**Kick-off memo: mid-bay drive tray for the 2U server**

Storage customers want four more 3.5-inch drives in our 2U rack server without a larger chassis. There is room over the processors and memory once the air shroud is out. We need a drive tray that drops in there, connects four SAS or SATA drives and does the shroud's job. Plan for 20,000 a year.

**Room.** The side walls are 440 mm apart, with 215 mm free along the airflow. Each wall has three support studs, 13 mm long along the airflow, with tips 429 mm apart. Looking with the airflow and measuring back from the front right stud, their centres are at 0, 65 and 106 mm on the right, and 24, 67 and 114 mm on the left. Hold-down pins, 3 mm thick, reach 10 mm in from both walls, 28 mm ahead of that stud and 153 mm behind it. Their undersides are 2 mm below the stud tops. The lid is 14 mm above the stud tops; heat sinks and memory reach to 37 mm below them.

**Air.** The heat sinks and memory sit 60 to 140 mm either side of centre. Close the bypasses within 50 mm of centre, and from 150 to 195 mm off it, down to 40 mm below the stud tops. Each drive gives off up to 12 W; its air may warm by 15 K. Storage is at −40 to 65 °C.

**Drives.** SFF-8301, up to 101.85 × 147 × 26.1 mm and 0.8 kg, with SFF-8482 connectors that need up to 40 N to plug. Each draws up to 2 A at 12 V and 1 A at 5 V. A shorted drive must not stop the others. The server offers two mini-SAS HD cables, a 2 × 4 cable for 12 V and a 2 × 8 signal cable.

**Use.** No tools to change a drive or lift out the tray. Seating or releasing a drive takes at most 15 N. The empty tray weighs at most 1.8 kg, and its lifting points hold 2.5 times the loaded weight without a set.

**Supply.** We assemble in house and buy from machining, casting, plastics, sheet-metal, wire, extrusion, plating, converting and electronics firms.

The designer's answer:

**Four drives across 440 mm**

Width is the first problem. I could turn the drives and lay them two by two, but two widths are 203.7 mm and three guides of 3.5 mm bring that to 214.2 mm. That leaves 0.8 mm of the 215 for walls and baffle. So all four go in one row, plugs to the rear.

The end walls are 1 mm sheet, with straps over the studs that stand out another 1.3 mm. Inside them I have 431.5 mm. Five guides of 3.5 mm leave 103.5 mm a bay, at a pitch of 107 mm. A drive of 101.85 mm then has 0.83 mm a side, and its carrier must live in that.

A moulded carrier with 1.5 mm rails and 0.25 mm of clearance needs 105.35 mm a bay, which leaves 2 mm for each guide. The plugging cams of two neighbours run inside that guide and would pass 0.3 mm apart. I choose rails of 0.4 mm stainless spring strip, 301.

The spring also replaces screws. Each rail carries two fixed pins that enter the drive's side holes by 3 mm, so the user spreads each rail by 3 mm. From the bridge to the pin, the free rail is 29.5 mm long: 1.5 × 190,000 × 0.4 × 3 / 29.5² is about 390 MPa. Hard 301 takes that; mild sheet would set. In the bay, beads 0.25 mm high fill the gap to the guides, so the pins cannot back out.

**Plugging with one finger**

The drive must come down in front of its receptacle and then move rearward. The receptacle's horns reach 6.5 mm past the drive's seated plug end, so the stroke must be longer. Pushing by hand would take 40 N against the 15 allowed.

Each carrier gets a bail, a U of 1 mm steel pivoted on the rails. Each arm has a round cam whose centre is 6 mm off the pivot, running between two posts of the guide. Folding the bail by 90° moves the carrier by 2 × 6 × sin 45° = 8.5 mm. A throw of 4.5 mm would give 6.4 mm, and the drive would land on the horns.

The bail's bar is 82 mm from the pivot. With friction of 0.3 on the 9 mm cam, the finger gives 40 × (6 + 0.3 × 9) / 82, about 4 N. The drive's upper front corner is 79.7 mm from the pivot and the bar's inner face 81 mm, so the bail swings past it.

The pin heads run on ledges in the guides and pass under lips for the last 7.8 mm, so the drive is held down before it meets the horns. An ear on each rail stops the bail upright, and the loaded carrier hangs level from it.

A 0.3 mm spring leaf on the bar latches it. Two barbs snap under keepers in the pan's front wall, and an orange tab on the leaf frees them. I estimate 6 to 10 N at the tab.

**Lifting past the outer drives**

A fixed handle over the drives would have 9.4 mm under the lid, too little for a hand. So two U-shaped handles of 1.5 mm steel fold flat over the outer bays. They swing 93°, because at 90° the finger lip would still stand 2 mm inside the outer carrier's way out. Wave washers at the pivots hold them where they are put.

Loaded, the tray weighs 1.5 + 4 × 0.8 = 4.7 kg, or 46 N. At 2.5 times that, each handle takes 58 N. Raised, its bar stands on edge, 27 mm deep: 58 × 178 / 4 over a section modulus of 185 mm³ is 14 MPa. The knees are harder to work out and need a pull test.

When folded, the handles' tails lie under the server's hold-down pins, with 0.5 mm of play. A dimple on a tongue of the rear wall clicks into each handle. The tongue bends 0.25 mm over 23 mm, about 150 MPa.

**The pan and its board**

The pan is one piece of 1 mm galvanised DX51D, about 0.7 kg. Sheet of 1.5 mm would add 0.35 kg and take the tray to 1.85 kg. Its end walls have slots that drop over the studs, in unlike places left and right, so it goes in only one way round.

The backplane is a six-layer FR-4 board, 424 × 23 × 2.4 mm. Each bay needs its own fuse and 5 V converter, so that a short stays in its bay; they aren't in the model yet, and their room on the board must be worked out. Embosses in the rear wall and the feet of two plastic latches take the plugging force; bridges 1.2 mm high in the floor take the unplugging force. The third receptacle falls between an emboss and a latch foot 55 mm apart, where the board gives about 0.2 mm under 40 N. I set the board 0.4 mm nearer than the nominal mated height to absorb such give and play.

The rear wall is also the tray's beam, so it dips only just under each cable header.

**Air above and below**

A moulded baffle hangs under the pan. Its skirts close the bypasses, and its plate runs below the vented floor, so the heat sinks' air does not rise through the vents. PC-ABS moves against steel by about 58 × 10⁻⁶ × 190 × 60 = 0.7 mm at its ends in the cold. The two middle pegs locate it, and the outer four have slots with 1 mm either way.

The drives need 48 / (1.2 × 1005 × 15) = 2.7 l/s. An 8 mm slot between baffle and lid, the finger notches and the baffle's ends let air past to them.

**Making and building it**

At 20,000 trays there are 80,000 carriers, bails and leaves, which suits progressive dies. Hard strip asks for bend radii of four thicknesses: 1.6 mm on the carrier and 1.2 mm on the leaf. The pan is pierced, formed and blanked from coil, then folded. Plastic pieces are moulded in V-0 PC-ABS, since they sit among live boards. Pins, shoulder rivets and leaf rivets are cold headed; films are die cut. Connectors, wave washers and plain rivets are bought.

Guides and latches are riveted to the pan first. The outer carriers follow, then the handles, then the baffle, whose pegs are heat-staked. The inner carriers must wait, because their bridges cover the middle pegs. The tested board drops in last, with the handles up.

**Against the brief**

- Width: met, 436.1 mm over the straps. Length: met, 192 mm over skirts and headers; whether the cable plugs can turn in the other 23 mm is to be tested. If not, I must ask for angled plugs.
- Height: met, 12 mm above the stud tops, with the lid at 14; the baffle reaches 36 mm below them over the heat sinks, which start at 37.
- Studs: met, with at least 0.5 mm spare at each slot's ends. Hold-down pins: with the tray slid right forward, the tails catch the rear ones by only about 0.6 mm; the tolerances must be added up.
- Bypasses: met, closed to 40.5 mm below the stud tops.
- Drive air, 15 K: to be tested, with what the slot under the lid costs the processors.
- Storage temperature: the baffle's slots allow for it; to be tested on the whole tray.
- Drive size: met; the widest drive springs each rail out by 0.13 mm. Cables: each of the four has its header; the power and signal pitches, 3.0 and 2.0 mm, are my assumption and need confirming. The SAS headers' hole pattern must be checked against the chosen part before boards are ordered.
- Current and isolation of a short: not shown until the fuses and converters are laid out; then to be tested.
- Finger force: about 4 N at the bail by calculation; snapping the latch home and pressing the tab are to be tested.
- No tools: met. Empty mass: met, 1.5 kg against 1.8.
- Lifting at 2.5 times the weight: to be tested; I expect about 135 N without a set, against 115 N.
- 20,000 a year: the processes suit it.

Weak spots remain. I estimate that the loaded rear wall first yields at about 10 g, so drives should travel separately, which the buyer has yet to accept. The outer drives come out only with their handle raised, which also frees that side of the tray. The board has no ground contact of its own to the chassis and relies on its cables; before release it needs a contact to the pan, or proof that the cables suffice.

design.py (build123d, millimetres) builds the pieces and their assembly, and ends with product, the parts list, where each made piece names the folder of its shop programs. Its other words: bodies: what moves as one, the first standing still; joins: how the copies of a body hold; joints: a tree, each at 0 in the pose drawn; after: joints that move first; holds_by: the pair that keeps a setting, or hand, or load; lifts_off: kept on by its weight, or free to be pulled out; stops: copies that meet at the end of a range; loops: pins that close a linkage; followers: pushed along until they touch; order: each copy with the way it comes from, and how far; show: about six seconds of the product at work; stands: false if it is held, hung or bolted down; mounted: what a wall, door or bench holds; along: threaded on before the wire is fixed; part_of: the larger machine; limbs: a latch, tab or flap that bends as part of its piece; carries: the load of its use; yearly: how many are made in a year; spec: the ratings, loads, sizes and flows of such a product; aside: pushed off its place meanwhile; tools: tool points with their payload. Part 1 of 2:

FILE: design.py
"""Mid-bay tray for four 3.5-inch drives, with its carriers and backplane."""
from math import cos, radians, sin, tan

from build123d import *

# Heights count from the pan's floor, y from the near drive pins toward the backplane.

# 3.5-inch drive, SFF-8301, and its plug, SFF-8323
DRIVE_W, HOLE_PITCH, HOLE_END, HOLE_Z = 101.6, 101.6, 28.5, 6.35
PLUG_X, PLUG_Y, PLUG_Z, PLUG_T = 20.68, HOLE_PITCH + 23.6, 3.5, 1.23  # the plug's middle, its shoulder, its tongue's upper face and thickness
DRIVE_END = HOLE_PITCH + HOLE_END
PITCH, FIN_T = 107, 3.5  # a drive of 101.85 still slides between two guides
BAYS = [PITCH * (i - 1.5) for i in range(4)]
DIVIDERS = [-PITCH, 0, PITCH]
SIDES = (-1, 1)
FILM, DRAFT = 0.25, 0.6
RIVET_D, RIVET_HOLE, RIVET_SEAT = 2, 2.1, 4

# Drive receptacle, SFF-8482: its contacts, and its height over the board when mated (+-0.2)
CONTACT_PITCH, S1_X, P1_X, KEY_X = 1.27, -15.875, -1.905, -5.08
CONTACTS = {f"{row}{i + 1}": x + CONTACT_PITCH * i for row, x, count in (("S", S1_X, 7), ("P", P1_X, 15)) for i in range(count)}
SOCKET_H, MATED_H, OVERTRAVEL = 8.15, 8.45, 0.4  # the plugging force takes up 0.2 of play and 0.2 of give
BOARD_Y, BOARD_T = PLUG_Y + MATED_H - OVERTRAVEL, 2.4
BACK_Y = BOARD_Y + BOARD_T

# Pan
T, R = 1, 1
STANDOFFS, STANDOFF_Z, STANDOFF_L, STANDOFF_W, STANDOFF_H = [-139, -24, 43, 183], 11, 6, 3, 3
END_X, END_H, END_Y0, END_Y1 = 2 * PITCH + FIN_T / 2, 30.5, -21.5, 132.5
NEAR_Y, FAR_Y, WALL_X, NEAR_H, NOTCH_Z, FAR_H = -30, BACK_Y + FILM + STANDOFF_H, 211, 22.3, 14, 20
NEAR_TABS = [(-5.4, 3.6, 90), (0, 4.8, 60), (5.4, 3.6, 90)]  # x, width, angle
EAR_H, EAR_HOLE_Z, STOP_H, STOP_L = 33, 29, 6, 4.5
STOP_R, STOP_Z0, STOP_ROOT_L = 0.8, 22, 2.3  # the stop's root runs further down than its tab
STUD_SLOTS = {-1: [(9, 24), (42, 77), (97, 116)], 1: [(-15.5, 0), (40, 74), (90, 106)]}  # unlike, so the tray is keyed
SLOT_H, STRAP_W, STRAP_H = 24, 2.2, 1.3
STUD_ROOM = 1.5  # behind the wall, for the studs' tips
STRAP_Z = (SLOT_H + END_H) / 2
VENT, VENT_R, VENT_DX, VENT_DY, VENT_Y, VENT_COLUMNS, VENT_ROWS = 4, 0.4, 9, 6, 7, 9, 16
VENT_FIELDS = BAYS[:3] + [BAYS[3] - 2]
BAND_Y, BAND_W = 52, 20  # solid floor under the carriers' bridges
RIB_Y, RIB_L, RIB_W, RIB_R, RIB_H = 116.3, 82, 14, 6, 1.5
FLOOR_HOLES = [(-62, 116, 4.5), (62, 116, 4.5), (-189, 129, 5), (152, 129, 5)]
FLOOR_PIPS, PIP_H = [(-168, 130, 4), (31, 130, 4), (165, 94, 3)], 0.5
WALL_PIPS, WALL_PIP_D = [(130.5, 24), (136, 24)], 2.5
BOARD_STOP_L, BOARD_STOP_W, BOARD_STOP_H = 7, 3, 1.2  # under each receptacle's key, clear of its tails
DETENT_X, DETENT_Z, DETENT_D, DETENT_H = 152, 15, 1.6, 0.95  # a dimple that holds the folded handle
TONGUE_X0, TONGUE_X1, TONGUE_W, TONGUE_SLIT = DETENT_X - 3.5, 175, 8, 1.2  # the dimple's spring
KEEPER_Z, CATCH_Z, CATCH_X = 19.6, 18.5, 10.6  # the barb rises a little as it draws back

# Baffle
BAFFLE_X, BAFFLE_H, BAFFLE_T, BAFFLE_Y, RECESS_X, RECESS_Y = 200.5, 30, 2, -38.6, 114.5, -36.2
PLATE_Z, PLATE_Y = -4.5, 121  # its plate runs under the floor
SHELF_Y, SKIRT_Z = -44.2, -16.5
SKIRTS = [(-BAFFLE_X, -142.5), (-56, 56), (142.5, BAFFLE_X)]
PEGS = [(-187, 10), (-187, 97), (184, 97), (193, 10), (BAYS[1], BAND_Y), (BAYS[2], BAND_Y)]
BOSS_D, PEG_D, PEG_HEAD_D, PEG_HEAD_H = 6.5, 3.5, 5.5, 0.8
PEG_HOLE = PEG_D + 0.4
LIFT = -SKIRT_Z

# Tray handles
HANDLE_T, HANDLE_R, HANDLE_Z, HANDLE_NEAR = 1.5, 1.2, 30, -36
LEG_GAP = 0.7  # squeezes a wave washer, which keeps the handle where it is put
HANDLE_FAR = FAR_Y + T + LEG_GAP + HANDLE_T
HANDLE_MID, HANDLE_HALF = (HANDLE_NEAR + HANDLE_FAR) / 2, (HANDLE_FAR - HANDLE_NEAR) / 2
BAR_X0, BAR_X1, KNEE_X0, KNEE_X1, LIP_HALF, LIP_Z = 107.3, 134.5, 123, 147.5, 75, 25.7
PIVOT_X, PIVOT_Z, LEG_HALF = 204, 18, 9
HANDLE_SWING = 93  # just past upright, so that its lip clears the way of the outer carrier
PIVOT_D, TAIL_D = 4.2, 3
SHOULDER_D = PIVOT_D - 0.2
PAD, PAD_H, PAD_X, PAD_Y, PAD_PEGS, PAD_PEG_D = 24.5, 3, 115.5, 84, [(18, 7), (7, 18)], 2.5
LABEL_X, LABEL_W, LABEL_L = 121, 15, 110

# Carrier
RAIL_T, RAIL_R, RAIL_X, RAIL_Z0, RAIL_Z1 = 0.4, 1.6, 51.1, 4, 13.5
BRIDGE_Z, BRIDGE_Y0, BRIDGE_Y1, BRIDGE_Y2 = 1.3, 29.5, 72, 80
DRIVE_Z = BRIDGE_Z + RAIL_T + 0.75  # the drive's corners clear the bends
PIN_Z, PIN_D, PIN_NECK, PIN_L, PIN_HEAD_D, PIN_HEAD_H = DRIVE_Z + HOLE_Z, 2.6, 3.4, 3.3, 4.4, 1.4  # for 6-32 holes
BEADS, BEAD_Z, BEAD_L, BEAD_W, BEAD_R = [13, 89], PIN_Z - 0.5, 5, 0.8, 0.3
BEAD_H = (PITCH - FIN_T) / 2 - RAIL_X - RAIL_T  # up to the guide, so that the carrier has no side play
STAKE_H = RAIL_X - DRIVE_W / 2

# Bail, and the eccentric on each arm that runs between two posts of a guide
BAIL_T, BAIL_R, BAIL_GAP, BAIL_Y, BAIL_Z0, BAIL_Z1, BAIL_SWING = 1, 0.8, 0.1, -21, 2.5, 22.5, 90
BAIL_X = RAIL_X + RAIL_T + BAIL_GAP
ARM_Z0, ARM_Z1 = 12, LIP_Z - 0.4
BAR_RIB_X, BAR_RIB_Z, BAR_RIB_L, BAR_RIB_W, BAR_RIB_R, BAR_RIB_H = 30, 16, 31, 1.6, 0.7, 0.7
HINGE_Y, HINGE_Z, HINGE_D, HINGE_TAIL_D = 60, 7.8, 3.4, 2.2
CAM_R, CAM_THROW, CAM_PLAY_IN, CAM_PLAY_OUT = 9, 6, 0.05, 0.35
CAM_Y = HINGE_Y - CAM_THROW * sin(radians(BAIL_SWING / 2))
CAM_Z = HINGE_Z + CAM_THROW * cos(radians(BAIL_SWING / 2))
CAM_TOP, STROKE = CAM_Z + CAM_R, 2 * (HINGE_Y - CAM_Y)

# Release tab on its leaf
LEAF_T, LEAF_R, LEAF_W, LEAF_Y, LEAF_RIVET_X, LEAF_RIVET_Z, LEAF_KNEE = 0.3, 1.2, 13, -26.5, 3.4, 5, 7.5
WING_Z, WING_TOP, WING_GAP = 14.6, 21, 0.5  # the leaf's wings carry its barbs
LEAF_PRELOAD = 4  # degrees that the leaf is bent further than it sits
TAB_W, TAB_Z, TAB_BACK, TAB_RIVET_Z, TAB_RIVET_D, TAB_SWING = 18.6, 25.5, 1.2, 19.5, 1.5, 9

# Guides
FIN_Y, FIN_H, FOOT_W, FOOT_H, SEAT_Z = -11, 15, 9, 1.1, 0.9
DIVIDER_RIVETS = [(-5.5, 10), (-5.5, 83), (5.5, 115.5)]
GUIDE_RIVETS, GUIDE_RIVET_Z, GUIDE_SEAT, GUIDE_CHAMFER, GUIDE_FOOT_H = [32, 122], 10, 1.3, R, 1.4

# Backplane
BOARD_X, BOARD_H, BOARD_PLAY = 212, 23, 0.3
BOARD_SLOTS = [(-157, 13.5, 10), (-36, 13.5, 10), (165.5, 14, 25)]  # x, z, length
BOARD_HOLES = [(-205.5, 17), (205.5, 17)]
RECEPTACLES, RECEPTACLE_Z = [x + PLUG_X for x in BAYS], DRIVE_Z + PLUG_Z - PLUG_T / 2
BOARD_STOPS = [(x + KEY_X, BOARD_Y - BOARD_PLAY - BOARD_STOP_W / 2) for x in RECEPTACLES]
DATA_HEADERS, DATA_Z, POWER_AT, SIGNAL_AT = [-78.5, 59.5], 16.8, (77, 17), (-42, 19.2)  # on the back
DATA_SIZE, POWER_SIZE, SIGNAL_SIZE = (13.4, 12.2), (13.2, 7.4), (18.7, 6.3)
LATCH_X, LATCH_T, LATCH_W, LATCH_H, LATCH_SWING = 98, 1.8, 11, 36, 6.2
LATCH_Z0, LATCH_ROOT, LATCH_FOOT, LATCH_RIVET_X, LATCH_RIVET_Z, LATCH_GRIP = 1.2, 8, 1.5, 9, 4.5, 1.4
CAP_X, CAP_T, CAP_LIP, CAP_LEG, CAP_SNAPS, CAP_BARB_Z = 25, 1.5, 1.1, 7, [-10, 10], -5.2


def outline(*corners, r=0.6):
    """A face from corners (x, y) or (x, y, radius)."""
    with BuildSketch() as face:
        Polygon(*[c[:2] for c in corners], align=None)
        for x, y, radius in [(*c, r)[:3] for c in corners]:
            if radius:
                fillet(min(face.vertices(), key=lambda v: abs(v.X - x) + abs(v.Y - y)), radius)
    return face.sketch


def span(x0, x1, y0, y1, r=0):
    return outline((x0, y0), (x1, y0), (x1, y1), (x0, y1), r=r)


def mirrored(corners):
    """The corners of a right half, then those of the left half."""
    return corners + [(-c[0], *c[1:]) for c in reversed(corners)]


def joggle(start, knee, end, step, angle, t, r):
    """Section of a strip that steps aside by two bends."""
    run, mitre = step / tan(radians(angle)), t * tan(radians(angle / 2))
    return outline((start, 0), (knee, 0, r + t), (knee + run, step, r), (end, step), (end, step + t),
                   (knee + run - mitre, step + t, r + t), (knee - mitre, t, r), (start, t), r=0)


def front(y):
    """Sketch plane (x, z) at y; it extrudes toward the viewer."""
    return Plane.XZ.offset(-y)


def bend(at, ahead, toward, length, t=T, r=R, angle=90, tab=0):
    """Adds a bend to the sheet edge whose middle is at, and a plain tab of that reach beyond it."""
    hinge = Vector(ahead).cross(Vector(toward))
    axis = Axis(Vector(at) + Vector(toward) * (r + t / 2), hinge)
    revolve(Face.make_rect(length, t, Plane(at, hinge, ahead)), axis, angle)
    if tab:
        flat = outline(*mirrored([(length / 2, 0, 0), (length / 2, tab)]), r=t)
        extrude((Plane(at, hinge, toward).offset(-t / 2) * flat).rotate(axis, angle), t)


def disc(d):
    return Face(Wire.make_circle(d / 2))


def form(bases, h, taper, t=T):
    """Pushes these faces out of the sheet that they lie on."""
    for sunk, mode in ((0, Mode.ADD), (t, Mode.SUBTRACT)):
        extrude([Pos(-sunk * base.normal_at()) * base for base in bases], h, taper=taper, mode=mode)


def emboss(places, width, r, h, t=T):
    """An emboss for each (plane, length); the sizes are its top's."""
    form([plane * span(-length / 2 - h, length / 2 + h, -width / 2 - h, width / 2 + h, r + h).face() for plane, length in places], h, 45, t)


def vents():
    """Middles of the floor's vents; pegs, a pip and the part number's field stay solid."""
    grid = [(x + VENT_DX * (i - VENT_COLUMNS // 2), VENT_Y + VENT_DY * j)
            for x in VENT_FIELDS for i in range(VENT_COLUMNS) for j in range(VENT_ROWS)]
    solid = PEGS + [FLOOR_PIPS[2][:2]] + [(BAYS[2] - VENT_DX * i, 16) for i in range(1, 5)]
    return [(x, y) for x, y in grid if abs(y - BAND_Y) > BAND_W / 2 and all(abs(x - u) > 5.5 or abs(y - v) > 4 for u, v in solid)]


def floor_holes(vent_r=0):
    """Vents, and holes for the baffle's pegs and the dividers' rivets."""
    vent = span(-VENT / 2, VENT / 2, -VENT / 2, VENT / 2, vent_r).wire()  # punched with VENT_R, drawn square
    rivet, peg_hole = disc(RIVET_HOLE).wire(), disc(PEG_HOLE).wire()
    with BuildSketch() as slot:  # the baffle's ends move by 1 against the pan between -40 and 65 C
        SlotOverall(PEG_HEAD_D, PEG_HOLE)
    return ([Pos(p) * vent for p in vents()] + [Pos(x, y) * (peg_hole if abs(x) < PITCH else slot.wire()) for x, y in PEGS]
            + [Pos(x + u, y) * rivet for x in DIVIDERS for u, y in DIVIDER_RIVETS])


def tongue_slit(side):
    half = [(TONGUE_X1, TONGUE_W / 2, 0.5), (TONGUE_X0, TONGUE_W / 2, 1)]
    outer = [(TONGUE_X0 - TONGUE_SLIT, TONGUE_W / 2 + TONGUE_SLIT, 2), (TONGUE_X1, TONGUE_W / 2 + TONGUE_SLIT, 0.5)]
    corners = half + [(x, -z, r) for x, z, r in half[::-1] + outer[::-1]] + outer
    return outline(*[(side * x, DETENT_Z + z, r) for x, z, r in corners])


def folded_pan():
    """The pan's outline and bends, before its forms and vents."""
    stop_x = PIVOT_X + LEG_HALF - STOP_R
    ear = [(WALL_X, R, 0), (WALL_X, STOP_Z0), (stop_x, STOP_Z0, 0), (stop_x, EAR_H, 0), (198, EAR_H, 2)]
    keeper = lambda x: [(x + CATCH_X - 1.5, NEAR_H), (x + CATCH_X - 1.5, KEEPER_Z), (x + CATCH_X + 1.8, KEEPER_Z), (x + CATCH_X + 1.8, NOTCH_Z, 2)]
    notch = lambda x: keeper(x) + [(2 * x - u, *c) for u, *c in reversed(keeper(x))]
    rest = lambda z0, top, z1: [(144, z0), (144, top), (126, top), (126, z1)]  # the folded handle lies on it
    near = mirrored(ear + [(191, NEAR_H, 2)] + notch(BAYS[3]) + rest(NEAR_H, HANDLE_Z, NEAR_H) + notch(BAYS[2]))
    far = mirrored(ear + [(193, 25.5, 2)] + rest(25.5, HANDLE_Z - 0.1, FAR_H))
    # the far wall is a beam across the tray, so it dips only just under each header
    data, power, signal = [z - size[1] / 2 - 0.3 for z, size in ((DATA_Z, DATA_SIZE), (POWER_AT[1], POWER_SIZE), (SIGNAL_AT[1], SIGNAL_SIZE))]
    far[len(far) // 2:len(far) // 2] = [
        (86, FAR_H), (86, power, 2), (68.5, power), (67.5, data, 1.2), (51.5, data, 2), (51.5, FAR_H), (38, FAR_H), (35, 21.5, 3), (-6, 21.5, 3),
        (-9, FAR_H), (-31.5, FAR_H), (-31.5, signal, 1.5), (-52.5, signal, 1.5), (-52.5, 21.5, 3), (-70.5, 21.5, 3), (-70.5, data, 2),
        (-86.5, data, 2), (-86.5, FAR_H)]
    with BuildPart() as pan:
        floor = mirrored([(WALL_X, NEAR_Y + R, 0), (WALL_X, END_Y0), (END_X - R, END_Y0, 0),
                          (END_X - R, END_Y1, 0), (WALL_X, END_Y1), (WALL_X, FAR_Y - R, 0)])
        extrude(outline(*floor), -T)
        for wall, y, out in ((near, NEAR_Y, -1), (far, FAR_Y, 1)):
            bend((0, y - out * R, -T / 2), (0, out, 0), (0, 0, 1), 2 * WALL_X)
            with BuildSketch(front(y)):
                add(outline(*wall))
                for s in SIDES:
                    with Locations((s * PIVOT_X, PIVOT_Z), (s * PIVOT_X, EAR_HOLE_Z)):
                        Circle(TAIL_D / 2 + 0.05, mode=Mode.SUBTRACT)
                    if wall is far:
                        with Locations([(s * LATCH_X + k * LATCH_RIVET_X, LATCH_RIVET_Z) for k in SIDES]):
                            Circle(RIVET_HOLE / 2, mode=Mode.SUBTRACT)
                        add(tongue_slit(s), mode=Mode.SUBTRACT)
            extrude(amount=-out * T)
            for s in SIDES:  # tabs that stop the raised handle
                bend((s * stop_x, y + out * T / 2, (STOP_Z0 + EAR_H) / 2), (s, 0, 0), (0, out, 0), EAR_H - STOP_Z0, r=STOP_R)
                y0, y1, y2 = [y + out * (T + reach) for reach in (STOP_R, STOP_ROOT_L, STOP_L)]
                tab = outline((y0, STOP_Z0, 0), (y1, STOP_Z0), (y1, EAR_H - STOP_H), (y2, EAR_H - STOP_H, 1), (y2, EAR_H, 1), (y0, EAR_H, 0))
                extrude(Plane.YZ.offset(s * (PIVOT_X + LEG_HALF)) * tab, s * T)
        for x, width, angle in NEAR_TABS:
            bend((x, NEAR_Y - T / 2, NEAR_H), (0, 0, 1), (0, 1, 0), width, angle=angle, tab=3)
        for s in SIDES:
            bend((s * (END_X - R), (END_Y0 + END_Y1) / 2, -T / 2), (s, 0, 0), (0, 0, 1), END_Y1 - END_Y0)
            with BuildSketch(Plane.YZ.offset(s * END_X)):
                add(outline((END_Y0, R, 0), (END_Y1, R, 0), (END_Y1, 19), (FAR_Y - 0.5, 19), (FAR_Y - 0.5, END_H), (END_Y0, END_H), r=1))
                with Locations([(y, GUIDE_RIVET_Z) for y in GUIDE_RIVETS]):
                    Circle(RIVET_HOLE / 2, mode=Mode.SUBTRACT)
            extrude(amount=s * T)
            slots = [Plane.YZ.offset(s * (END_X - R - T)) * span(y0, y1, -3, SLOT_H, 0.6).face() for y0, y1 in STUD_SLOTS[s]]
            extrude(slots, s * 4, mode=Mode.SUBTRACT)  # open below, for the studs in the server's walls
    return pan.part


def make_pan():
    with BuildPart() as pan:
        add(folded_pan())
        emboss([(Plane((x, RIB_Y, 0)), RIB_L) for x in BAYS], RIB_W, RIB_R, RIB_H)
        emboss([(Plane((x, FAR_Y, STANDOFF_Z), (1, 0, 0), (0, -1, 0)), STANDOFF_L) for x in STANDOFFS], STANDOFF_W, 1, STANDOFF_H)  # back the board
        # the strap over each slot rests on its stud; it stands out between flat rims
        emboss([(Plane((s * (END_X + T), (y0 + y1) / 2, STRAP_Z), (0, 1, 0), (s, 0, 0)), y1 - y0 - 2 * STRAP_H)
                for s in SIDES for y0, y1 in STUD_SLOTS[s]], STRAP_W, 1, STRAP_H)
        form([Pos(x, y) * disc(d) for x, y, d in FLOOR_PIPS]
             + [Plane((s * END_X, y, z), z_dir=(-s, 0, 0)) * disc(WALL_PIP_D) for s in SIDES for y, z in WALL_PIPS], PIP_H, 0)
        form([Plane((s * DETENT_X, FAR_Y + T, DETENT_Z), z_dir=(0, 1, 0)) * disc(DETENT_D + 2 * DETENT_H) for s in SIDES], DETENT_H, 45)
        hump = outline(*mirrored([(BOARD_STOP_L / 2, 0), (BOARD_STOP_L / 2 - BOARD_STOP_H, BOARD_STOP_H)]), r=0).face()
        for sunk, mode in ((0, Mode.ADD), (T, Mode.SUBTRACT)):  # bridges that take the unplugging force
            extrude([front(y) * Pos(x, -sunk) * hump for x, y in BOARD_STOPS], BOARD_STOP_W / 2, both=True, mode=mode)
        with BuildSketch():
            for x, y, d in FLOOR_HOLES:
                with Locations((x, y)):
                    Circle(d / 2)
        extrude(amount=2, both=True, mode=Mode.SUBTRACT)
        y0, y1 = VENT_Y - VENT, VENT_Y + VENT_DY * VENT_ROWS
        field = span(-BAFFLE_X, BAFFLE_X, y0, y1) + [span(x - FOOT_W, x + FOOT_W, y1, RIB_Y + 5) for x in DIVIDERS]
        field = (field - [Pos(x, y) * disc(d + 0.6) for x, y, d in FLOOR_PIPS]).face()
        extrude(field, T, dir=(0, 0, -1), mode=Mode.SUBTRACT)
    return pan.part + Solid.extrude(Face(field.outer_wire(), field.inner_wires() + floor_holes()), (0, 0, -T))

def make_baffle(staked=True):
    under, back = PLATE_Z - BAFFLE_T, BAFFLE_Y + BAFFLE_T
    with BuildPart() as baffle:
        wall = mirrored([(RECESS_X, RECESS_Y), (RECESS_X, BAFFLE_Y), (BAFFLE_X, BAFFLE_Y), (BAFFLE_X, back + 0.2),
                         (RECESS_X + 1.6, back + 0.2), (RECESS_X + 1.6, RECESS_Y + 2.2)])
        extrude(Pos(Z=PLATE_Z) * outline(*wall, r=0), BAFFLE_H - PLATE_Z, taper=DRAFT)
        with BuildSketch(front(0)):  # a finger notch at each release tab
            add(outline(*mirrored([(BAFFLE_X + 1, PLATE_Z, 0), (BAFFLE_X + 1, 22, 0), (BAFFLE_X - 0.6, 22, 0), (BAFFLE_X - 0.6, BAFFLE_H, 4)] + [
                (x + u, z, 2.5) for x in BAYS[:1:-1] for u, z in ((15, BAFFLE_H), (10.5, 17.5), (-10.5, 17.5), (-15, BAFFLE_H))] + [
                (10.5, BAFFLE_H, 1.5), (9, 26, 1.5)])))
        extrude(amount=-SHELF_Y, mode=Mode.INTERSECT)
        with BuildSketch(Plane.XY.offset(under)):
            add(span(-BAFFLE_X, BAFFLE_X, BAFFLE_Y, PLATE_Y))
            for x0, x1 in SKIRTS:
                add(span(x0, x1, SHELF_Y, BAFFLE_Y))
        extrude(amount=BAFFLE_T)
        fillet([e for e in baffle.edges().filter_by(Axis.X) if abs(e.center().Z - PLATE_Z) < 0.01 and back < e.center().Y < 0], 0.8)
        for x0, x1 in SKIRTS:  # close the bypasses beside the heat sinks
            with BuildPart():
                extrude(Pos(Z=under) * span(x0, x1, SHELF_Y, SHELF_Y + BAFFLE_T), SKIRT_Z - under, taper=DRAFT)
                extrude(front(0) * span(x0 + 0.2, x1 - 0.2, SKIRT_Z, 0, 3), -SHELF_Y, mode=Mode.INTERSECT)
        for x in [0] + [x for x0, x1 in SKIRTS for x in (x0 + 1, x1 - 1)]:
            root = RECESS_Y if abs(x) < RECESS_X else BAFFLE_Y
            with BuildPart():  # gusset
                extrude(Pos(Z=PLATE_Z) * span(x - 0.75, x + 0.75, SHELF_Y, root + 1), 16, taper=DRAFT)
                extrude(Plane.YZ.offset(x) * outline((SHELF_Y, PLATE_Z), (root + 1, PLATE_Z), (root + 1, 11), (root + 0.3, 11), r=0),
                        1, both=True, mode=Mode.INTERSECT)
        for s in SIDES:  # aprons between the skirts
            apron = outline((s * 55, under), (s * 55, -9.5), (s * 117, -9.5), (s * 121, -12), (s * 144, -12), (s * 144, under), r=0)
            with BuildPart():
                extrude(Pos(Z=under) * span(s * 56, s * 143, BAFFLE_Y, back), -12 - under, taper=DRAFT)
                extrude(front(0) * apron, -SHELF_Y, mode=Mode.INTERSECT)
        for x in DIVIDERS + [s * 190 for s in SIDES]:  # ribs that bear the pan when the tray stands on its skirts
            extrude(Pos(Z=PLATE_Z) * span(x - 0.7, x + 0.7, NEAR_Y, NEAR_Y + 12), -T - PLATE_Z - 0.2, taper=2)
        with BuildSketch(Plane.XY.offset(PLATE_Z)):  # cored bosses
            with Locations(PEGS):
                Circle(BOSS_D / 2)
        extrude(amount=-T - PLATE_Z, taper=2)
        with BuildSketch(Plane.XY.offset(under)):
            with Locations(PEGS):
                Circle(BOSS_D / 2 - 1.5)
        extrude(amount=4, taper=2, mode=Mode.SUBTRACT)
        with Locations([(x, y, -T) for x, y in PEGS]):
            add(peg(PEG_D, T, PEG_HEAD_D, PEG_HEAD_H, staked))
    return baffle.part


def peg(d, t, head_d, head_h, staked):
    """A moulded peg through one sheet, after or before heat staking."""
    steps = [(d, t), (head_d, head_h)] if staked else [(d, t + head_h * (head_d / d) ** 2)]
    return turned(0, steps, 0, 0.3)


def stepped(z, steps):
    """Corners (radius, z) of a round piece from z upward, in steps of (diameter, length)."""
    corners = [(0, z)]
    for d, length in steps:
        corners += [(d / 2, z), (d / 2, z := z + length)]
    return corners + [(0, z)]


def turned(z, steps, r0=0.15, r1=0.15):
    corners = stepped(z, steps)
    corners[1], corners[-2] = (*corners[1], r0), (*corners[-2], r1)
    with BuildPart() as piece:
        revolve(Plane.XZ * outline(*corners, r=0), Axis.Z)
    return piece.part


def fin(end):
    """Side view of a guide."""
    # two posts for the cam, and for each pin a ledge and a lip that holds it down until the drive is unplugged
    head, post0, post1, floor = PIN_HEAD_D / 2, CAM_Y - CAM_R - CAM_PLAY_IN, CAM_Y + CAM_R + CAM_PLAY_OUT, CAM_Z - CAM_R - 0.4
    ledge, lip, entry, mouth = PIN_Z - head - 0.05, PIN_Z + head + 0.1, HOLE_PITCH - STROKE - head, head - STROKE + CAM_PLAY_OUT + 0.3
    pocket = lambda y, spare: [(y + mouth + 2, FIN_H), (y + mouth, lip + 1.4), (y + mouth, lip + 0.2, 0.3), (y - 1, lip, 0),
                               (y + head + spare, lip, 0.5), (y + head + spare, ledge, 0.5)]
    return outline((FIN_Y, 0, 0), (end, 0, 0), (end, FIN_H), *pocket(HOLE_PITCH, 0), (entry, ledge, 0.5), (entry, 11), (77, 11), (77, FIN_H),
                   (post1, FIN_H, 0.5), (post1, floor), (post0, floor), (post0, FIN_H, 0.5), *pocket(0, 0.3), (FIN_Y, ledge), r=1)


def make_divider():
    with BuildPart() as divider:
        extrude(Plane.YZ * fin(BOARD_Y - BOARD_PLAY), FIN_T / 2, both=True)
        extrude(Plane.YZ * span(1, 124.5, 0, FOOT_H), FOOT_W, both=True, taper=DRAFT)
        fillet([e for e in divider.edges() if abs(e.center().X) < FIN_T and abs(e.center().Z - FOOT_H) < 0.1], 0.5)
        with Locations([(x, y, FOOT_H) for x, y in DIVIDER_RIVETS]):
            CounterBoreHole(RIVET_HOLE / 2, RIVET_SEAT / 2, FOOT_H - SEAT_Z)
    return divider.part


def make_end_guide(side):
    inner = Plane.YZ.offset(-FIN_T / 2)
    with BuildPart() as guide:
        with BuildSketch(inner):
            add(fin(125))
            add(span(120, BACK_Y, 0, 7, 1))  # seat of the backplane's end
        extrude(amount=FIN_T)
        for y0, y1 in ((-6, 13), (83, 103)):
            extrude(inner * span(y0, y1, 0, GUIDE_FOOT_H), -8, taper=DRAFT)
        extrude(inner * span(BOARD_Y - 2, BOARD_Y - BOARD_PLAY, 0, 4.8), -3)
        for y0, y1 in STUD_SLOTS[side]:
            extrude(Plane.YZ.offset(FIN_T / 2) * span(y0, y1, 0, FIN_H), -STUD_ROOM, mode=Mode.SUBTRACT)
        corner = outline((FIN_T / 2 - GUIDE_CHAMFER, 0), (FIN_T / 2, 0), (FIN_T / 2, GUIDE_CHAMFER), r=0)  # clears the pan's bend
        extrude(front(FAR_Y) * corner, FAR_Y - NEAR_Y, mode=Mode.SUBTRACT)
        with Locations([Plane((-FIN_T / 2, y, GUIDE_RIVET_Z), z_dir=(-1, 0, 0)) for y in GUIDE_RIVETS]):
            CounterBoreHole(RIVET_HOLE / 2, RIVET_SEAT / 2, GUIDE_SEAT)
        if side < 0:
            mirror(about=Plane.YZ, mode=Mode.REPLACE)
    return guide.part


def make_handle(side):
    t, r = HANDLE_T, HANDLE_R
    knee_z, top, low, tail = HANDLE_Z - r, PIVOT_Z + LEG_HALF, PIVOT_Z - LEG_HALF, PIVOT_X + 6
    near_leg, flat, lip = NEAR_Y - T - LEG_GAP, HANDLE_HALF - t - r, BAR_X0 + t + r
    heel = lambda x: (x, top + (x - PIVOT_X) * tan(radians(HANDLE_SWING - 90)))  # on the edge that meets the stop
    with BuildSketch() as leg:
        add(outline((KNEE_X0, knee_z, 0), (KNEE_X0, 2, 3), (131, 2, 3), (131, low, 2), (PIVOT_X + 4, low, 2), (tail - 1, PIVOT_Z - 3.5),
                    (tail, PIVOT_Z - 3.5, 0), (tail, PIVOT_Z + 3.5, 0), (tail - 1, PIVOT_Z + 3.5), (*heel(PIVOT_X + 4), 2),
                    (*heel(187), 3), (182, top - 3.5, 3), (KNEE_X1, top - 3.5, 1.5), (KNEE_X1, knee_z, 0)))
        with Locations((PIVOT_X, PIVOT_Z)):
            Circle(PIVOT_D / 2, mode=Mode.SUBTRACT)
    with BuildPart() as handle:
        # the near leg steps in to the wall beside its knee, where it is least loaded
        extrude(Pos(Y=HANDLE_NEAR) * joggle(KNEE_X0, KNEE_X1 + 3, tail, near_leg - t - HANDLE_NEAR, 45, t, r), knee_z)
        extrude(front(0) * leg.sketch, -HANDLE_NEAR, mode=Mode.INTERSECT)
        extrude(front(HANDLE_FAR) * (leg.sketch - Pos(DETENT_X, DETENT_Z) * disc(DETENT_D + 2 * (DETENT_H - LEG_GAP) + 0.1)), t)
        with BuildSketch(Plane((0, HANDLE_MID, HANDLE_Z))):
            half = [(lip, LIP_HALF, 0), (lip + 1, LIP_HALF, 0), (lip + 3, LIP_HALF + 1.5, 2), (KNEE_X0, LIP_HALF + 1.5, 9), (KNEE_X0, flat, 0),
                    (KNEE_X1, flat, 0), (KNEE_X1, 64.5, 6), (BAR_X1, 51.5, 6)]
            add(outline(*half, *[(x, -y, r) for x, y, r in reversed(half)]))
            with Locations([(PAD_X + u, s * (PAD_Y - v)) for u, v in PAD_PEGS for s in SIDES]):
                Circle(PAD_PEG_D / 2 + 0.1, mode=Mode.SUBTRACT)
        extrude(amount=t)
        bend((lip, HANDLE_MID, HANDLE_Z + t / 2), (-1, 0, 0), (0, 0, -1), 2 * LIP_HALF, t, r)  # lip for the fingers
        extrude(Plane.YZ.offset(BAR_X0) * span(HANDLE_MID - LIP_HALF, HANDLE_MID + LIP_HALF, LIP_Z, knee_z), t)
        for out, y in ((-1, near_leg - t / 2), (1, HANDLE_FAR - t / 2)):
            bend(((KNEE_X0 + KNEE_X1) / 2, HANDLE_MID + out * flat, HANDLE_Z + t / 2), (0, out, 0), (0, 0, -1), KNEE_X1 - KNEE_X0, t, r)
            bend((tail, y, PIVOT_Z), (1, 0, 0), (0, out, 0), 7, t, r)  # tail; it hooks under a stud of the server
            y0, y1 = y + out * (r + t / 2), y + out * 4
            extrude(Plane.YZ.offset(tail + r) * outline((y0, PIVOT_Z - 3.5, 0), (y1, PIVOT_Z - 3.5), (y1, PIVOT_Z + 3.5), (y0, PIVOT_Z + 3.5, 0), r=1), t)
        if side < 0:
            mirror(about=Plane.YZ, mode=Mode.REPLACE)
    return handle.part


def make_grip_pad(staked=True):
    with BuildPart() as pad:
        face = outline((12, 0), (PAD, 0), (PAD, 14.5, 3), (14.5, PAD, 3), (0, PAD), (0, 12), (12, 12, 10), r=1.5)
        extrude(face, PAD_H)
        fillet(pad.edges().group_by(Axis.Z)[-1], 0.8)
        with Locations([Plane((u, v, 0), z_dir=(0, 0, -1)) for u, v in PAD_PEGS]):
            add(peg(PAD_PEG_D, HANDLE_T, 4, 0.7, staked))
    return pad.part


def make_label():
    w, h = LABEL_W / 2, LABEL_L / 2
    with BuildPart() as label:
        extrude(outline((-w, -h), (w, -h), (w, h - 5), (w - 5, h), (-w, h), r=2), FILM / 2, both=True)
    return label.part


def bridge(half, r):
    return outline(*mirrored([(half, BRIDGE_Y0, r), (half, BRIDGE_Y1, r), (39, BRIDGE_Y1, 5), (29, BRIDGE_Y2, 5)]))


def make_carrier(beads=True):
    """Its rails spring apart over the drive."""
    flat, root, middle, tip = RAIL_X - RAIL_R, BRIDGE_Z + RAIL_T + RAIL_R, RAIL_X + RAIL_T / 2, DRIVE_END + 1.2
    tip_z, curl_x = RAIL_Z0 + 1.3, 47
    ear_y, ear_w, ear_z = HINGE_Y + CAM_TOP - HINGE_Z, 7, RAIL_Z1 + 1
    with BuildPart() as carrier:
        extrude(Pos(Z=BRIDGE_Z) * bridge(flat, 0), RAIL_T)
        for s in SIDES:
            bend((s * flat, (BRIDGE_Y0 + BRIDGE_Y1) / 2, BRIDGE_Z + RAIL_T / 2), (s, 0, 0), (0, 0, 1), BRIDGE_Y1 - BRIDGE_Y0, RAIL_T, RAIL_R)
            with BuildSketch(Plane.YZ.offset(s * RAIL_X)):
                add(outline((-8, RAIL_Z0, 2), (BRIDGE_Y0, RAIL_Z0), (BRIDGE_Y0, root, 0), (BRIDGE_Y1, root, 0), (BRIDGE_Y1, RAIL_Z0),
                            (106, RAIL_Z0, 5), (122, tip_z, 5), (tip - RAIL_R, tip_z, 0), (tip - RAIL_R, RAIL_Z1, 0), (ear_y + ear_w, RAIL_Z1),
                            (ear_y + ear_w, ear_z, 0), (ear_y, ear_z, 0), (ear_y, RAIL_Z1), (-8, RAIL_Z1, 3)))
                with Locations((0, PIN_Z), (HOLE_PITCH, PIN_Z)):
                    Circle(PIN_NECK / 2 + 0.05, mode=Mode.SUBTRACT)
                with Locations((HINGE_Y, HINGE_Z)):
                    Circle(HINGE_TAIL_D / 2 + 0.05, mode=Mode.SUBTRACT)
                with Locations([(y, BEAD_Z + 2 * k) for y in BEADS for k in SIDES]):  # each bead springs between two slots
                    SlotOverall(15, 1, mode=Mode.SUBTRACT)
            extrude(amount=s * RAIL_T)
            # an ear leans out into the bail's way and stops it upright, so that the drive hangs level
            bend((s * middle, ear_y + ear_w / 2, ear_z), (0, 0, 1), (s, 0, 0), ear_w, RAIL_T, RAIL_R, angle=30, tab=2.6)
            # curled stop for the drive's plug end
            tip_middle, tip_w = (tip_z + RAIL_Z1) / 2, RAIL_Z1 - tip_z
            bend((s * middle, tip - RAIL_R, tip_middle), (0, 1, 0), (-s, 0, 0), tip_w, RAIL_T, RAIL_R)
            extrude(front(tip) * span(s * curl_x, s * flat, tip_z, RAIL_Z1), RAIL_T, dir=(0, 1, 0))
            bend((s * curl_x, tip + RAIL_T / 2, tip_middle), (-s, 0, 0), (0, -1, 0), tip_w, RAIL_T, RAIL_R, angle=20, tab=1.6)
        if beads:
            emboss([(Plane((s * (RAIL_X + RAIL_T), y, BEAD_Z), (0, 1, 0), (s, 0, 0)), BEAD_L) for s in SIDES for y in BEADS], BEAD_W, BEAD_R, BEAD_H, RAIL_T)
    return carrier.part


def make_carrier_film():
    with BuildPart() as film:
        extrude(bridge(RAIL_X - RAIL_R, 1) & span(-RAIL_X, RAIL_X, BRIDGE_Y0 + 0.8, BRIDGE_Y2 + 1), FILM)
    return film.part


def make_bail(ribs=True):
    flat, root, face = BAIL_X - BAIL_R, BAIL_Y + BAIL_R, BAIL_Y - BAIL_T
    fold_z, over_post = BAIL_Z1 - BAIL_T - BAIL_R, FIN_H + 0.5
    with BuildSketch() as arm:  # folded, it lies on the guide above the near pin
        add(outline((root, BAIL_Z0, 0), (-16.5, BAIL_Z0), (-12, ARM_Z0, 2), (-8, FIN_H, 2), (3, FIN_H, 2), (7, 17.5, 2),
                    (29, 17.5, 2), (32, over_post, 2), (CAM_Y, over_post, 0), (CAM_Y, CAM_TOP, 0), (48, CAM_TOP), (46, BAIL_Z1),
                    (42, BAIL_Z1, 1), (41, ARM_Z1), (-5, ARM_Z1, 3), (-11, BAIL_Z1, 3), (root, BAIL_Z1, 0), r=1.5))
        with Locations((CAM_Y, CAM_Z)):
            Circle(CAM_R)
        with Locations((HINGE_Y, HINGE_Z)):
            Circle(4)
            Circle(HINGE_D / 2, mode=Mode.SUBTRACT)
    with BuildPart() as bail:
        with BuildSketch(front(BAIL_Y)):  # cross bar, deep enough to turn both cams
            add(outline(*mirrored([(flat, BAIL_Z0, 0), (flat, BAIL_Z1, 0), (38.5, BAIL_Z1), (38.5, fold_z - 1.2),
                                   (37, fold_z - 1.2), (37, fold_z, 0)])))
            with Locations([(s * LEAF_RIVET_X, LEAF_RIVET_Z) for s in SIDES]):
                Circle(RIVET_HOLE / 2, mode=Mode.SUBTRACT)
        extrude(amount=BAIL_T)
        bend((0, BAIL_Y - BAIL_T / 2, fold_z), (0, 0, 1), (0, -1, 0), 74, BAIL_T, BAIL_R)
        flange = mirrored([(37, face - BAIL_R, 0), (37, -28), (14, -28), (14, -23.1)])  # its middle stops the pressed tab
        extrude(Pos(Z=BAIL_Z1) * outline(*flange), -BAIL_T)
        for s in SIDES:
            bend((s * flat, BAIL_Y - BAIL_T / 2, (BAIL_Z0 + BAIL_Z1) / 2), (s, 0, 0), (0, 1, 0), BAIL_Z1 - BAIL_Z0, BAIL_T, BAIL_R)
            extrude(Plane.YZ.offset(s * BAIL_X) * arm.sketch, s * BAIL_T)
        if ribs:
            emboss([(Plane((s * BAR_RIB_X, face, BAR_RIB_Z), (1, 0, 0), (0, -1, 0)), BAR_RIB_L) for s in SIDES], BAR_RIB_W, BAR_RIB_R, BAR_RIB_H, BAIL_T)
    return bail.part


def make_latch_leaf():
    # a barb on each side of the tab catches under a keeper in the pan's near wall, and the shoulder above it presses on the keeper
    face, wing, tip = BAIL_Y - BAIL_T, CATCH_X - LEAF_R, NEAR_Y - T
    with BuildPart() as leaf:
        extrude(Plane((0, face, 0), (0, 0, 1), (1, 0, 0)) * joggle(BAIL_Z0, LEAF_KNEE, 22, face - LEAF_Y, 45, LEAF_T, LEAF_R), wing, both=True)
        with BuildSketch(front(0)):
            w = LEAF_W / 2
            add(outline(*mirrored([(w, BAIL_Z0, 1), (w, WING_Z), (wing, WING_Z, 0), (wing, WING_TOP, 0), (w, WING_TOP, 0.3), (w, 22)])))
            with Locations([(s * LEAF_RIVET_X, LEAF_RIVET_Z) for s in SIDES]):
                Circle(RIVET_HOLE / 2, mode=Mode.SUBTRACT)
            with Locations((0, TAB_RIVET_Z)):
                Circle(TAB_RIVET_D / 2 + 0.05, mode=Mode.SUBTRACT)
        extrude(amount=-NEAR_Y, mode=Mode.INTERSECT)
        root = LEAF_Y - LEAF_T - LEAF_R
        barb = outline((root, WING_Z, 0), (-28.6, WING_Z), (tip, CATCH_Z - 0.6), (tip, CATCH_Z), (NEAR_Y, CATCH_Z),
                       (NEAR_Y, WING_TOP), (root, WING_TOP, 0), r=0.2)
        for s in SIDES:
            bend((s * wing, LEAF_Y - LEAF_T / 2, (WING_Z + WING_TOP) / 2), (s, 0, 0), (0, -1, 0), WING_TOP - WING_Z, LEAF_T, LEAF_R)
            extrude(Plane.YZ.offset(s * CATCH_X) * barb, s * LEAF_T)
    return leaf.part


def make_release_tab():
    w, depth = TAB_W / 2, 3
    with BuildPart() as tab:
        with BuildSketch(front(LEAF_Y)):
            add(outline(*mirrored([(4, TAB_Z - 1.2), (4, 22.2), (w - 1.8, 22.2), (w - 1.8, 14), (w, 14), (w, TAB_Z, 0.8)]), r=0))
            with Locations([(s * 6.4, 23.8) for s in SIDES]):
                Rectangle(2.2, 1.4, mode=Mode.SUBTRACT)
        extrude(amount=depth)
        extrude(front(LEAF_Y) * span(-w, w, 14, WING_TOP + 0.2), WING_GAP, mode=Mode.SUBTRACT)  # room for the leaf's wings
        with BuildSketch(front(LEAF_Y)):
            add(outline(*mirrored([(w - 2.3, 17), (w - 2.3, WING_TOP + 0.2), (w, WING_TOP + 0.2), (w, TAB_Z, 0.8)]), r=0))
            with Locations((0, TAB_RIVET_Z)):
                Circle(TAB_RIVET_D / 2 + 0.05, mode=Mode.SUBTRACT)
        extrude(amount=-TAB_BACK)
    return tab.part


# Headed pieces: where the head's top lies, then the steps from there; the step after the sheet is upset after fitting
DRIVE_PIN = -PIN_HEAD_H, [(PIN_HEAD_D, PIN_HEAD_H), (PIN_NECK, RAIL_T), (PIN_NECK + 0.8, STAKE_H), (PIN_D, PIN_L - STAKE_H)]
BAIL_RIVET = -0.7 - BAIL_T, [(4.6, 0.5), (HINGE_D - 0.15, BAIL_T + 0.2), (HINGE_TAIL_D, RAIL_T), (3.4, STAKE_H)]
LEAF_RIVET = -0.4, [(3.6, 0.4), (RIVET_D, BAIL_T + LEAF_T), (3.6, 0.6)]
HANDLE_RIVET = -1.2 - HANDLE_T - LEG_GAP, [(8, 1.2), (SHOULDER_D, HANDLE_T + LEG_GAP), (TAIL_D, T), (4.6, 0.8)]


def make_drive_pin():
    """Enters a 6-32 side hole of the drive, SFF-8301; its head runs in the guide."""
    return turned(*DRIVE_PIN, r0=0.2, r1=0.5)


def make_bail_rivet():
    return turned(*BAIL_RIVET)


def make_leaf_rivet():
    return turned(*LEAF_RIVET, r1=0.4)


def make_handle_rivet():
    return turned(*HANDLE_RIVET, r0=0.4, r1=0.3)


def board_windows():
    """x, z, length, height and corner radius of each window in the backplane."""
    snaps = [(s * (LATCH_X + x), BOARD_H + CAP_BARB_Z - 1, 4, 2.6, 0.6) for s in SIDES for x in CAP_SNAPS]
    return [(x, z, length, 4, 1.2) for x, z, length in BOARD_SLOTS] + snaps


BOARD_EDGE = [(-BOARD_X, 0), (BOARD_X, 0), (BOARD_X, BOARD_H), (-168, BOARD_H), (-168, BOARD_H - 2.5), (-172, BOARD_H - 2.5),
              (-172, BOARD_H), (-BOARD_X, BOARD_H)]

def make_backplane():
    """The drives' side is its top face."""
    with BuildPart() as board:
        with BuildSketch():
            add(outline(*BOARD_EDGE, r=1))
            for x, z, length, height, r in board_windows():
                with Locations((x, z)):
                    RectangleRounded(length, height, r, mode=Mode.SUBTRACT)
            with Locations(BOARD_HOLES):
                Circle(1.6, mode=Mode.SUBTRACT)
        extrude(amount=BOARD_T)
    return board.part


def make_insulator():
    # between the backplane and the far wall, open at the headers and the windows
    gaps = [(112, 51), (-29, -54), (-70, -112)]
    top = [c for x1, x0 in gaps for c in ((x1, FAR_H), (x1, 10), (x0, 10), (x0, FAR_H))]
    with BuildPart() as film:
        with BuildSketch():
            add(outline((-202, 1), (202, 1), (202, FAR_H), *top, (-202, FAR_H), r=1))
            for x, z, length, height, r in board_windows()[:len(BOARD_SLOTS)]:
                with Locations((x, z)):
                    RectangleRounded(length + 1, height + 1, r, mode=Mode.SUBTRACT)
        extrude(amount=FILM)
    return film.part


def make_edge_cap():
    """Clips on the backplane's top edge; the thumb seats the board by its rib."""
    inside = BOARD_T / 2 + 0.1
    outside, notch = inside + CAP_LIP, LATCH_W / 2 + 1.5
    with BuildPart() as cap:
        for x0, x1 in ((-CAP_X, CAP_SNAPS[0] - 4), (CAP_SNAPS[0] + 4, CAP_SNAPS[1] - 4), (CAP_SNAPS[1] + 4, CAP_X)):
            extrude(span(x0, x1, -outside, -inside), -2)  # lips, clear of the legs that spring
        for s in SIDES:
            for x in CAP_SNAPS:
                extrude(span(x - 2.5, x + 2.5, s * inside, s * outside), -CAP_LEG, taper=DRAFT)
        extrude(outline(*mirrored([(CAP_X, -outside), (CAP_X, outside), (notch, outside), (notch, BOARD_T / 2)]), r=0), CAP_T)
        for x in CAP_SNAPS:  # barb in a window
            barb = outline((-inside - 0.3, CAP_BARB_Z), (0.7 - inside, CAP_BARB_Z), (0.7 - inside, CAP_BARB_Z - 0.3), (-inside - 0.3, -CAP_LEG), r=0)
            extrude(Plane.YZ.offset(x) * barb, 1.25, both=True)
            extrude(span(x - 1.5, x + 1.5, -inside - 0.1, -0.2), CAP_T, mode=Mode.SUBTRACT)
        with BuildSketch(front(-inside)):
            with BuildLine():
                ThreePointArc((-6, CAP_T + 0.8), (0, CAP_T + 2), (6, CAP_T + 0.8))
                Polyline((6, CAP_T + 0.8), (6, CAP_T), (-6, CAP_T), (-6, CAP_T + 0.8))
            make_face()
        extrude(amount=CAP_LIP)
    return cap.part


def make_backplane_latch():
    """Its arm backs the board, and stands off the far wall, which stops it when it is pressed."""
    w, face, hook_z = LATCH_W / 2, -STANDOFF_H, BOARD_H + CAP_T + 0.5
    tip = face - FILM - LATCH_GRIP
    with BuildSketch() as arm:
        add(outline(*mirrored([(w, LATCH_Z0, 0), (w, 28, 3), (w + 1, 32, 3), (w + 1, LATCH_H, 0.5)])))
        with Locations((0, LATCH_H + 15)):
            Circle(16, mode=Mode.SUBTRACT)
    with BuildPart() as latch:
        with BuildSketch(front(0)):
            add(span(-13, 13, LATCH_Z0, LATCH_ROOT, 1))
            with Locations([(s * LATCH_RIVET_X, LATCH_RIVET_Z) for s in SIDES]):
                Circle(RIVET_HOLE / 2, mode=Mode.SUBTRACT)
        extrude(amount=LATCH_FOOT)
        extrude(front(face) * arm.sketch, LATCH_T, dir=(0, 1, 0))
        extrude(front(face + LATCH_T) * (arm.sketch & span(-8, 8, LATCH_H - 2.5, LATCH_H)), 0.8, dir=(0, 1, 0))  # finger ledge
        hook = outline((face, hook_z), (tip, hook_z), (tip, hook_z + 0.5), (face, hook_z + 6), r=0)
        for x in (-3.5, 0, 3.5):
            extrude(Plane.YZ.offset(x) * hook, 0.55, both=True)
    return latch.part


def make_receptacle():
    """SFF-8482, 29 contacts, upright on the board."""
    with BuildPart() as socket:
        extrude(span(-22.5, 22.5, -3.3, 3.3, 0.5), 2.8)
        extrude(span(-17.8, 17.8, -2, 2), SOCKET_H)
        extrude(span(KEY_X - 2.8, KEY_X + 2.8, -2, 3), SOCKET_H)
        for s in SIDES:  # guide horns
            extrude(span(s * 17.8, s * 20.4, -1.2, 1.2), SOCKET_H)
            extrude(Pos(Z=SOCKET_H) * span(s * 17.8, s * 20.4, -1.2, 1.2), 1.5, taper=30)
        with BuildSketch(Plane.XY.offset(SOCKET_H)):
            Rectangle(33.6, 1.3)
            with Locations([(x, -0.9) for x in CONTACTS.values()]):
                Rectangle(0.7, 1)
        extrude(amount=-5.5, mode=Mode.SUBTRACT)
    return socket.part


def header(width, height, depth, mouth):
    with BuildPart() as housing:
        extrude(span(-width / 2, width / 2, -height / 2, height / 2, 0.4), depth)
        extrude(Pos(Z=depth) * mouth, 2 - depth, mode=Mode.SUBTRACT)
    return housing.part


def make_data_header():
    """Mini-SAS HD, SFF-8643, upright, with the window for the plug's latch."""
    with BuildPart() as housing:
        add(header(*DATA_SIZE, 12, span(-5.6, 5.6, -5, 5)))
        extrude(Pos(Z=9) * span(-3, 3, 4, 7), 1.5, mode=Mode.SUBTRACT)
    return housing.part


def make_power_header():
    """2 x 4 at 3.0, upright, with the ramp for the plug's latch."""
    mouths = Sketch([Pos(3 * i - 4.5, 1.5 * j) * span(-1.2, 1.2, -1.2, 1.2).face() for i in range(4) for j in SIDES])
    with BuildPart() as housing:
        add(header(*POWER_SIZE, 9.9, mouths))
        extrude(span(-8.1, 8.1, -3.7, 3.7, 0.4), 2)
        extrude(Plane.YZ * outline((3.7, 6.5), (5.1, 6.5), (3.7, 9.9), r=0), 0.7, both=True)
    return housing.part


def make_signal_header():
    return header(*SIGNAL_SIZE, 6.4, span(-8.4, 8.4, -2.2, 2.2))


def make_rivet(d, grip):
    with BuildPart() as rivet:
        with BuildSketch(Plane.XZ):
            with BuildLine():
                RadiusArc((0, 0.6 * d), (0.875 * d, 0), d)
                Polyline((0.875 * d, 0), (d / 2, 0), (d / 2, -grip), (0.875 * d, -grip))
                RadiusArc((0.875 * d, -grip), (0, -grip - 0.6 * d), d)
                Line((0, -grip - 0.6 * d), (0, 0.6 * d))
            make_face()
        revolve(axis=Axis.Z)
    return rivet.part


def make_wave_washer():
    with BuildPart() as washer:
        with BuildSketch():
            Circle(4.5)
            Circle(2.15, mode=Mode.SUBTRACT)
        extrude(amount=0.5)
    return washer.part


def point(x, y, z):
    return [x, y, z + LIFT]


def at(x=0, y=0, z=0, turn=(0, 0, 0)):
    return Location(point(x, y, z), turn)


def along(x, y, z, way):
    return Location(Plane(point(x, y, z), z_dir=way))


GRIPS = {"Divider rivet": (RIVET_D, SEAT_Z + T), "Guide rivet": (RIVET_D, FIN_T - GUIDE_SEAT + T),
         "Latch rivet": (RIVET_D, LATCH_FOOT + T), "Tab rivet": (TAB_RIVET_D, LEAF_T + TAB_BACK)}
PIVOTS = [(s * PIVOT_X, y, out) for s in SIDES for y, out in ((NEAR_Y - T, -1), (FAR_Y + T, 1))]
UPRIGHT, FACING_BACK = (90, 0, 0), (90, 180, 0)

if __name__ == "__main__":
    divider, pad, label, carrier, film = make_divider(), make_grip_pad(), make_label(), make_carrier(), make_carrier_film()
    bail, leaf, tab, cap, latch = make_bail(), make_latch_leaf(), make_release_tab(), make_edge_cap(), make_backplane_latch()
    pin, bail_rivet, leaf_rivet, handle_rivet = make_drive_pin(), make_bail_rivet(), make_leaf_rivet(), make_handle_rivet()
    washer, receptacle, data_header = make_wave_washer(), make_receptacle(), make_data_header()
    rivets = {name: make_rivet(*size) for name, size in GRIPS.items()}
    pads = [(-1, -1, 90), (-1, 1, 180), (1, -1, 0), (1, 1, 270)]
    assembly = Compound(children=[
        at() * make_pan(),  # Pan-1
        at() * make_baffle(),  # Baffle-1
        *[at(x) * divider for x in DIVIDERS],  # Divider
        at(-2 * PITCH) * make_end_guide(-1),  # Left guide-1
        at(2 * PITCH) * make_end_guide(1),  # Right guide-1
        *[at(x + u, y, SEAT_Z) * rivets["Divider rivet"] for x in DIVIDERS for u, y in DIVIDER_RIVETS],  # Divider rivet
        *[along(s * (END_X + T), y, GUIDE_RIVET_Z, (s, 0, 0)) * rivets["Guide rivet"] for s in SIDES for y in GUIDE_RIVETS],  # Guide rivet
        at() * make_handle(-1),  # Left handle-1
        at() * make_handle(1),  # Right handle-1
        *[at(s * PAD_X, HANDLE_MID + k * PAD_Y, HANDLE_Z + HANDLE_T, (0, 0, turn)) * pad for s, k, turn in pads],  # Grip pad
        *[at(s * LABEL_X, HANDLE_MID, HANDLE_Z + HANDLE_T + FILM / 2, (0, 90 - 90 * s, 0)) * label for s in SIDES],  # Label
        *[along(x, y, PIVOT_Z, (0, -out, 0)) * handle_rivet for x, y, out in PIVOTS],  # Handle rivet
        *[along(x, y + out * 0.15, PIVOT_Z, (0, out, 0)) * washer for x, y, out in PIVOTS],  # Wave washer
        *[at(x) * carrier for x in BAYS],  # Carrier
        *[at(x, 0, BRIDGE_Z + RAIL_T) * film for x in BAYS],  # Carrier film
        *[along(x + s * (RAIL_X + RAIL_T), y, PIN_Z, (-s, 0, 0)) * pin for x in BAYS for s in SIDES for y in (0, HOLE_PITCH)],  # Drive pin
        *[at(x) * bail for x in BAYS],  # Bail
        *[along(x + s * (RAIL_X + RAIL_T), HINGE_Y, HINGE_Z, (-s, 0, 0)) * bail_rivet for x in BAYS for s in SIDES],  # Bail rivet
        *[at(x) * leaf for x in BAYS],  # Latch leaf
        *[at(x + s * LEAF_RIVET_X, BAIL_Y, LEAF_RIVET_Z, UPRIGHT) * leaf_rivet for x in BAYS for s in SIDES],  # Leaf rivet
        *[at(x) * tab for x in BAYS],  # Release tab
        *[at(x, LEAF_Y - LEAF_T, TAB_RIVET_Z, UPRIGHT) * rivets["Tab rivet"] for x in BAYS],  # Tab rivet
        at(0, BACK_Y, 0, UPRIGHT) * make_backplane(),  # Backplane-1
        at(0, BACK_Y + FILM, 0, UPRIGHT) * make_insulator(),  # Insulator-1
        *[at(x, BOARD_Y, RECEPTACLE_Z, UPRIGHT) * receptacle for x in RECEPTACLES],  # Drive receptacle
        *[at(x, BACK_Y, DATA_Z, FACING_BACK) * data_header for x in DATA_HEADERS],  # Data header
        at(POWER_AT[0], BACK_Y, POWER_AT[1], FACING_BACK) * make_power_header(),  # Power header-1
        at(SIGNAL_AT[0], BACK_Y, SIGNAL_AT[1], FACING_BACK) * make_signal_header(),  # Signal header-1
        *[at(s * LATCH_X, BOARD_Y + BOARD_T / 2, BOARD_H) * cap for s in SIDES],  # Edge cap
        *[at(s * LATCH_X, FAR_Y) * latch for s in SIDES],  # Backplane latch
        *[at(s * LATCH_X + k * LATCH_RIVET_X, FAR_Y - LATCH_FOOT, LATCH_RIVET_Z, UPRIGHT) * rivets["Latch rivet"] for s in SIDES for k in SIDES],  # Latch rivet
    ])


def made(name, material, finish, **more):
    return {name: {"folder": name.lower().replace(" ", "_"), "material": material, "finish": finish, **more}}


def copies(name, count, n=1):
    """The names of the n-th lot of count copies."""
    return [f"{name}-{count * (n - 1) + i + 1}" for i in range(count)]


def put(names, way=(0, 0, 1), travel=40):
    return {"put": [names] if isinstance(names, str) else names, "from": way, "travel": travel}
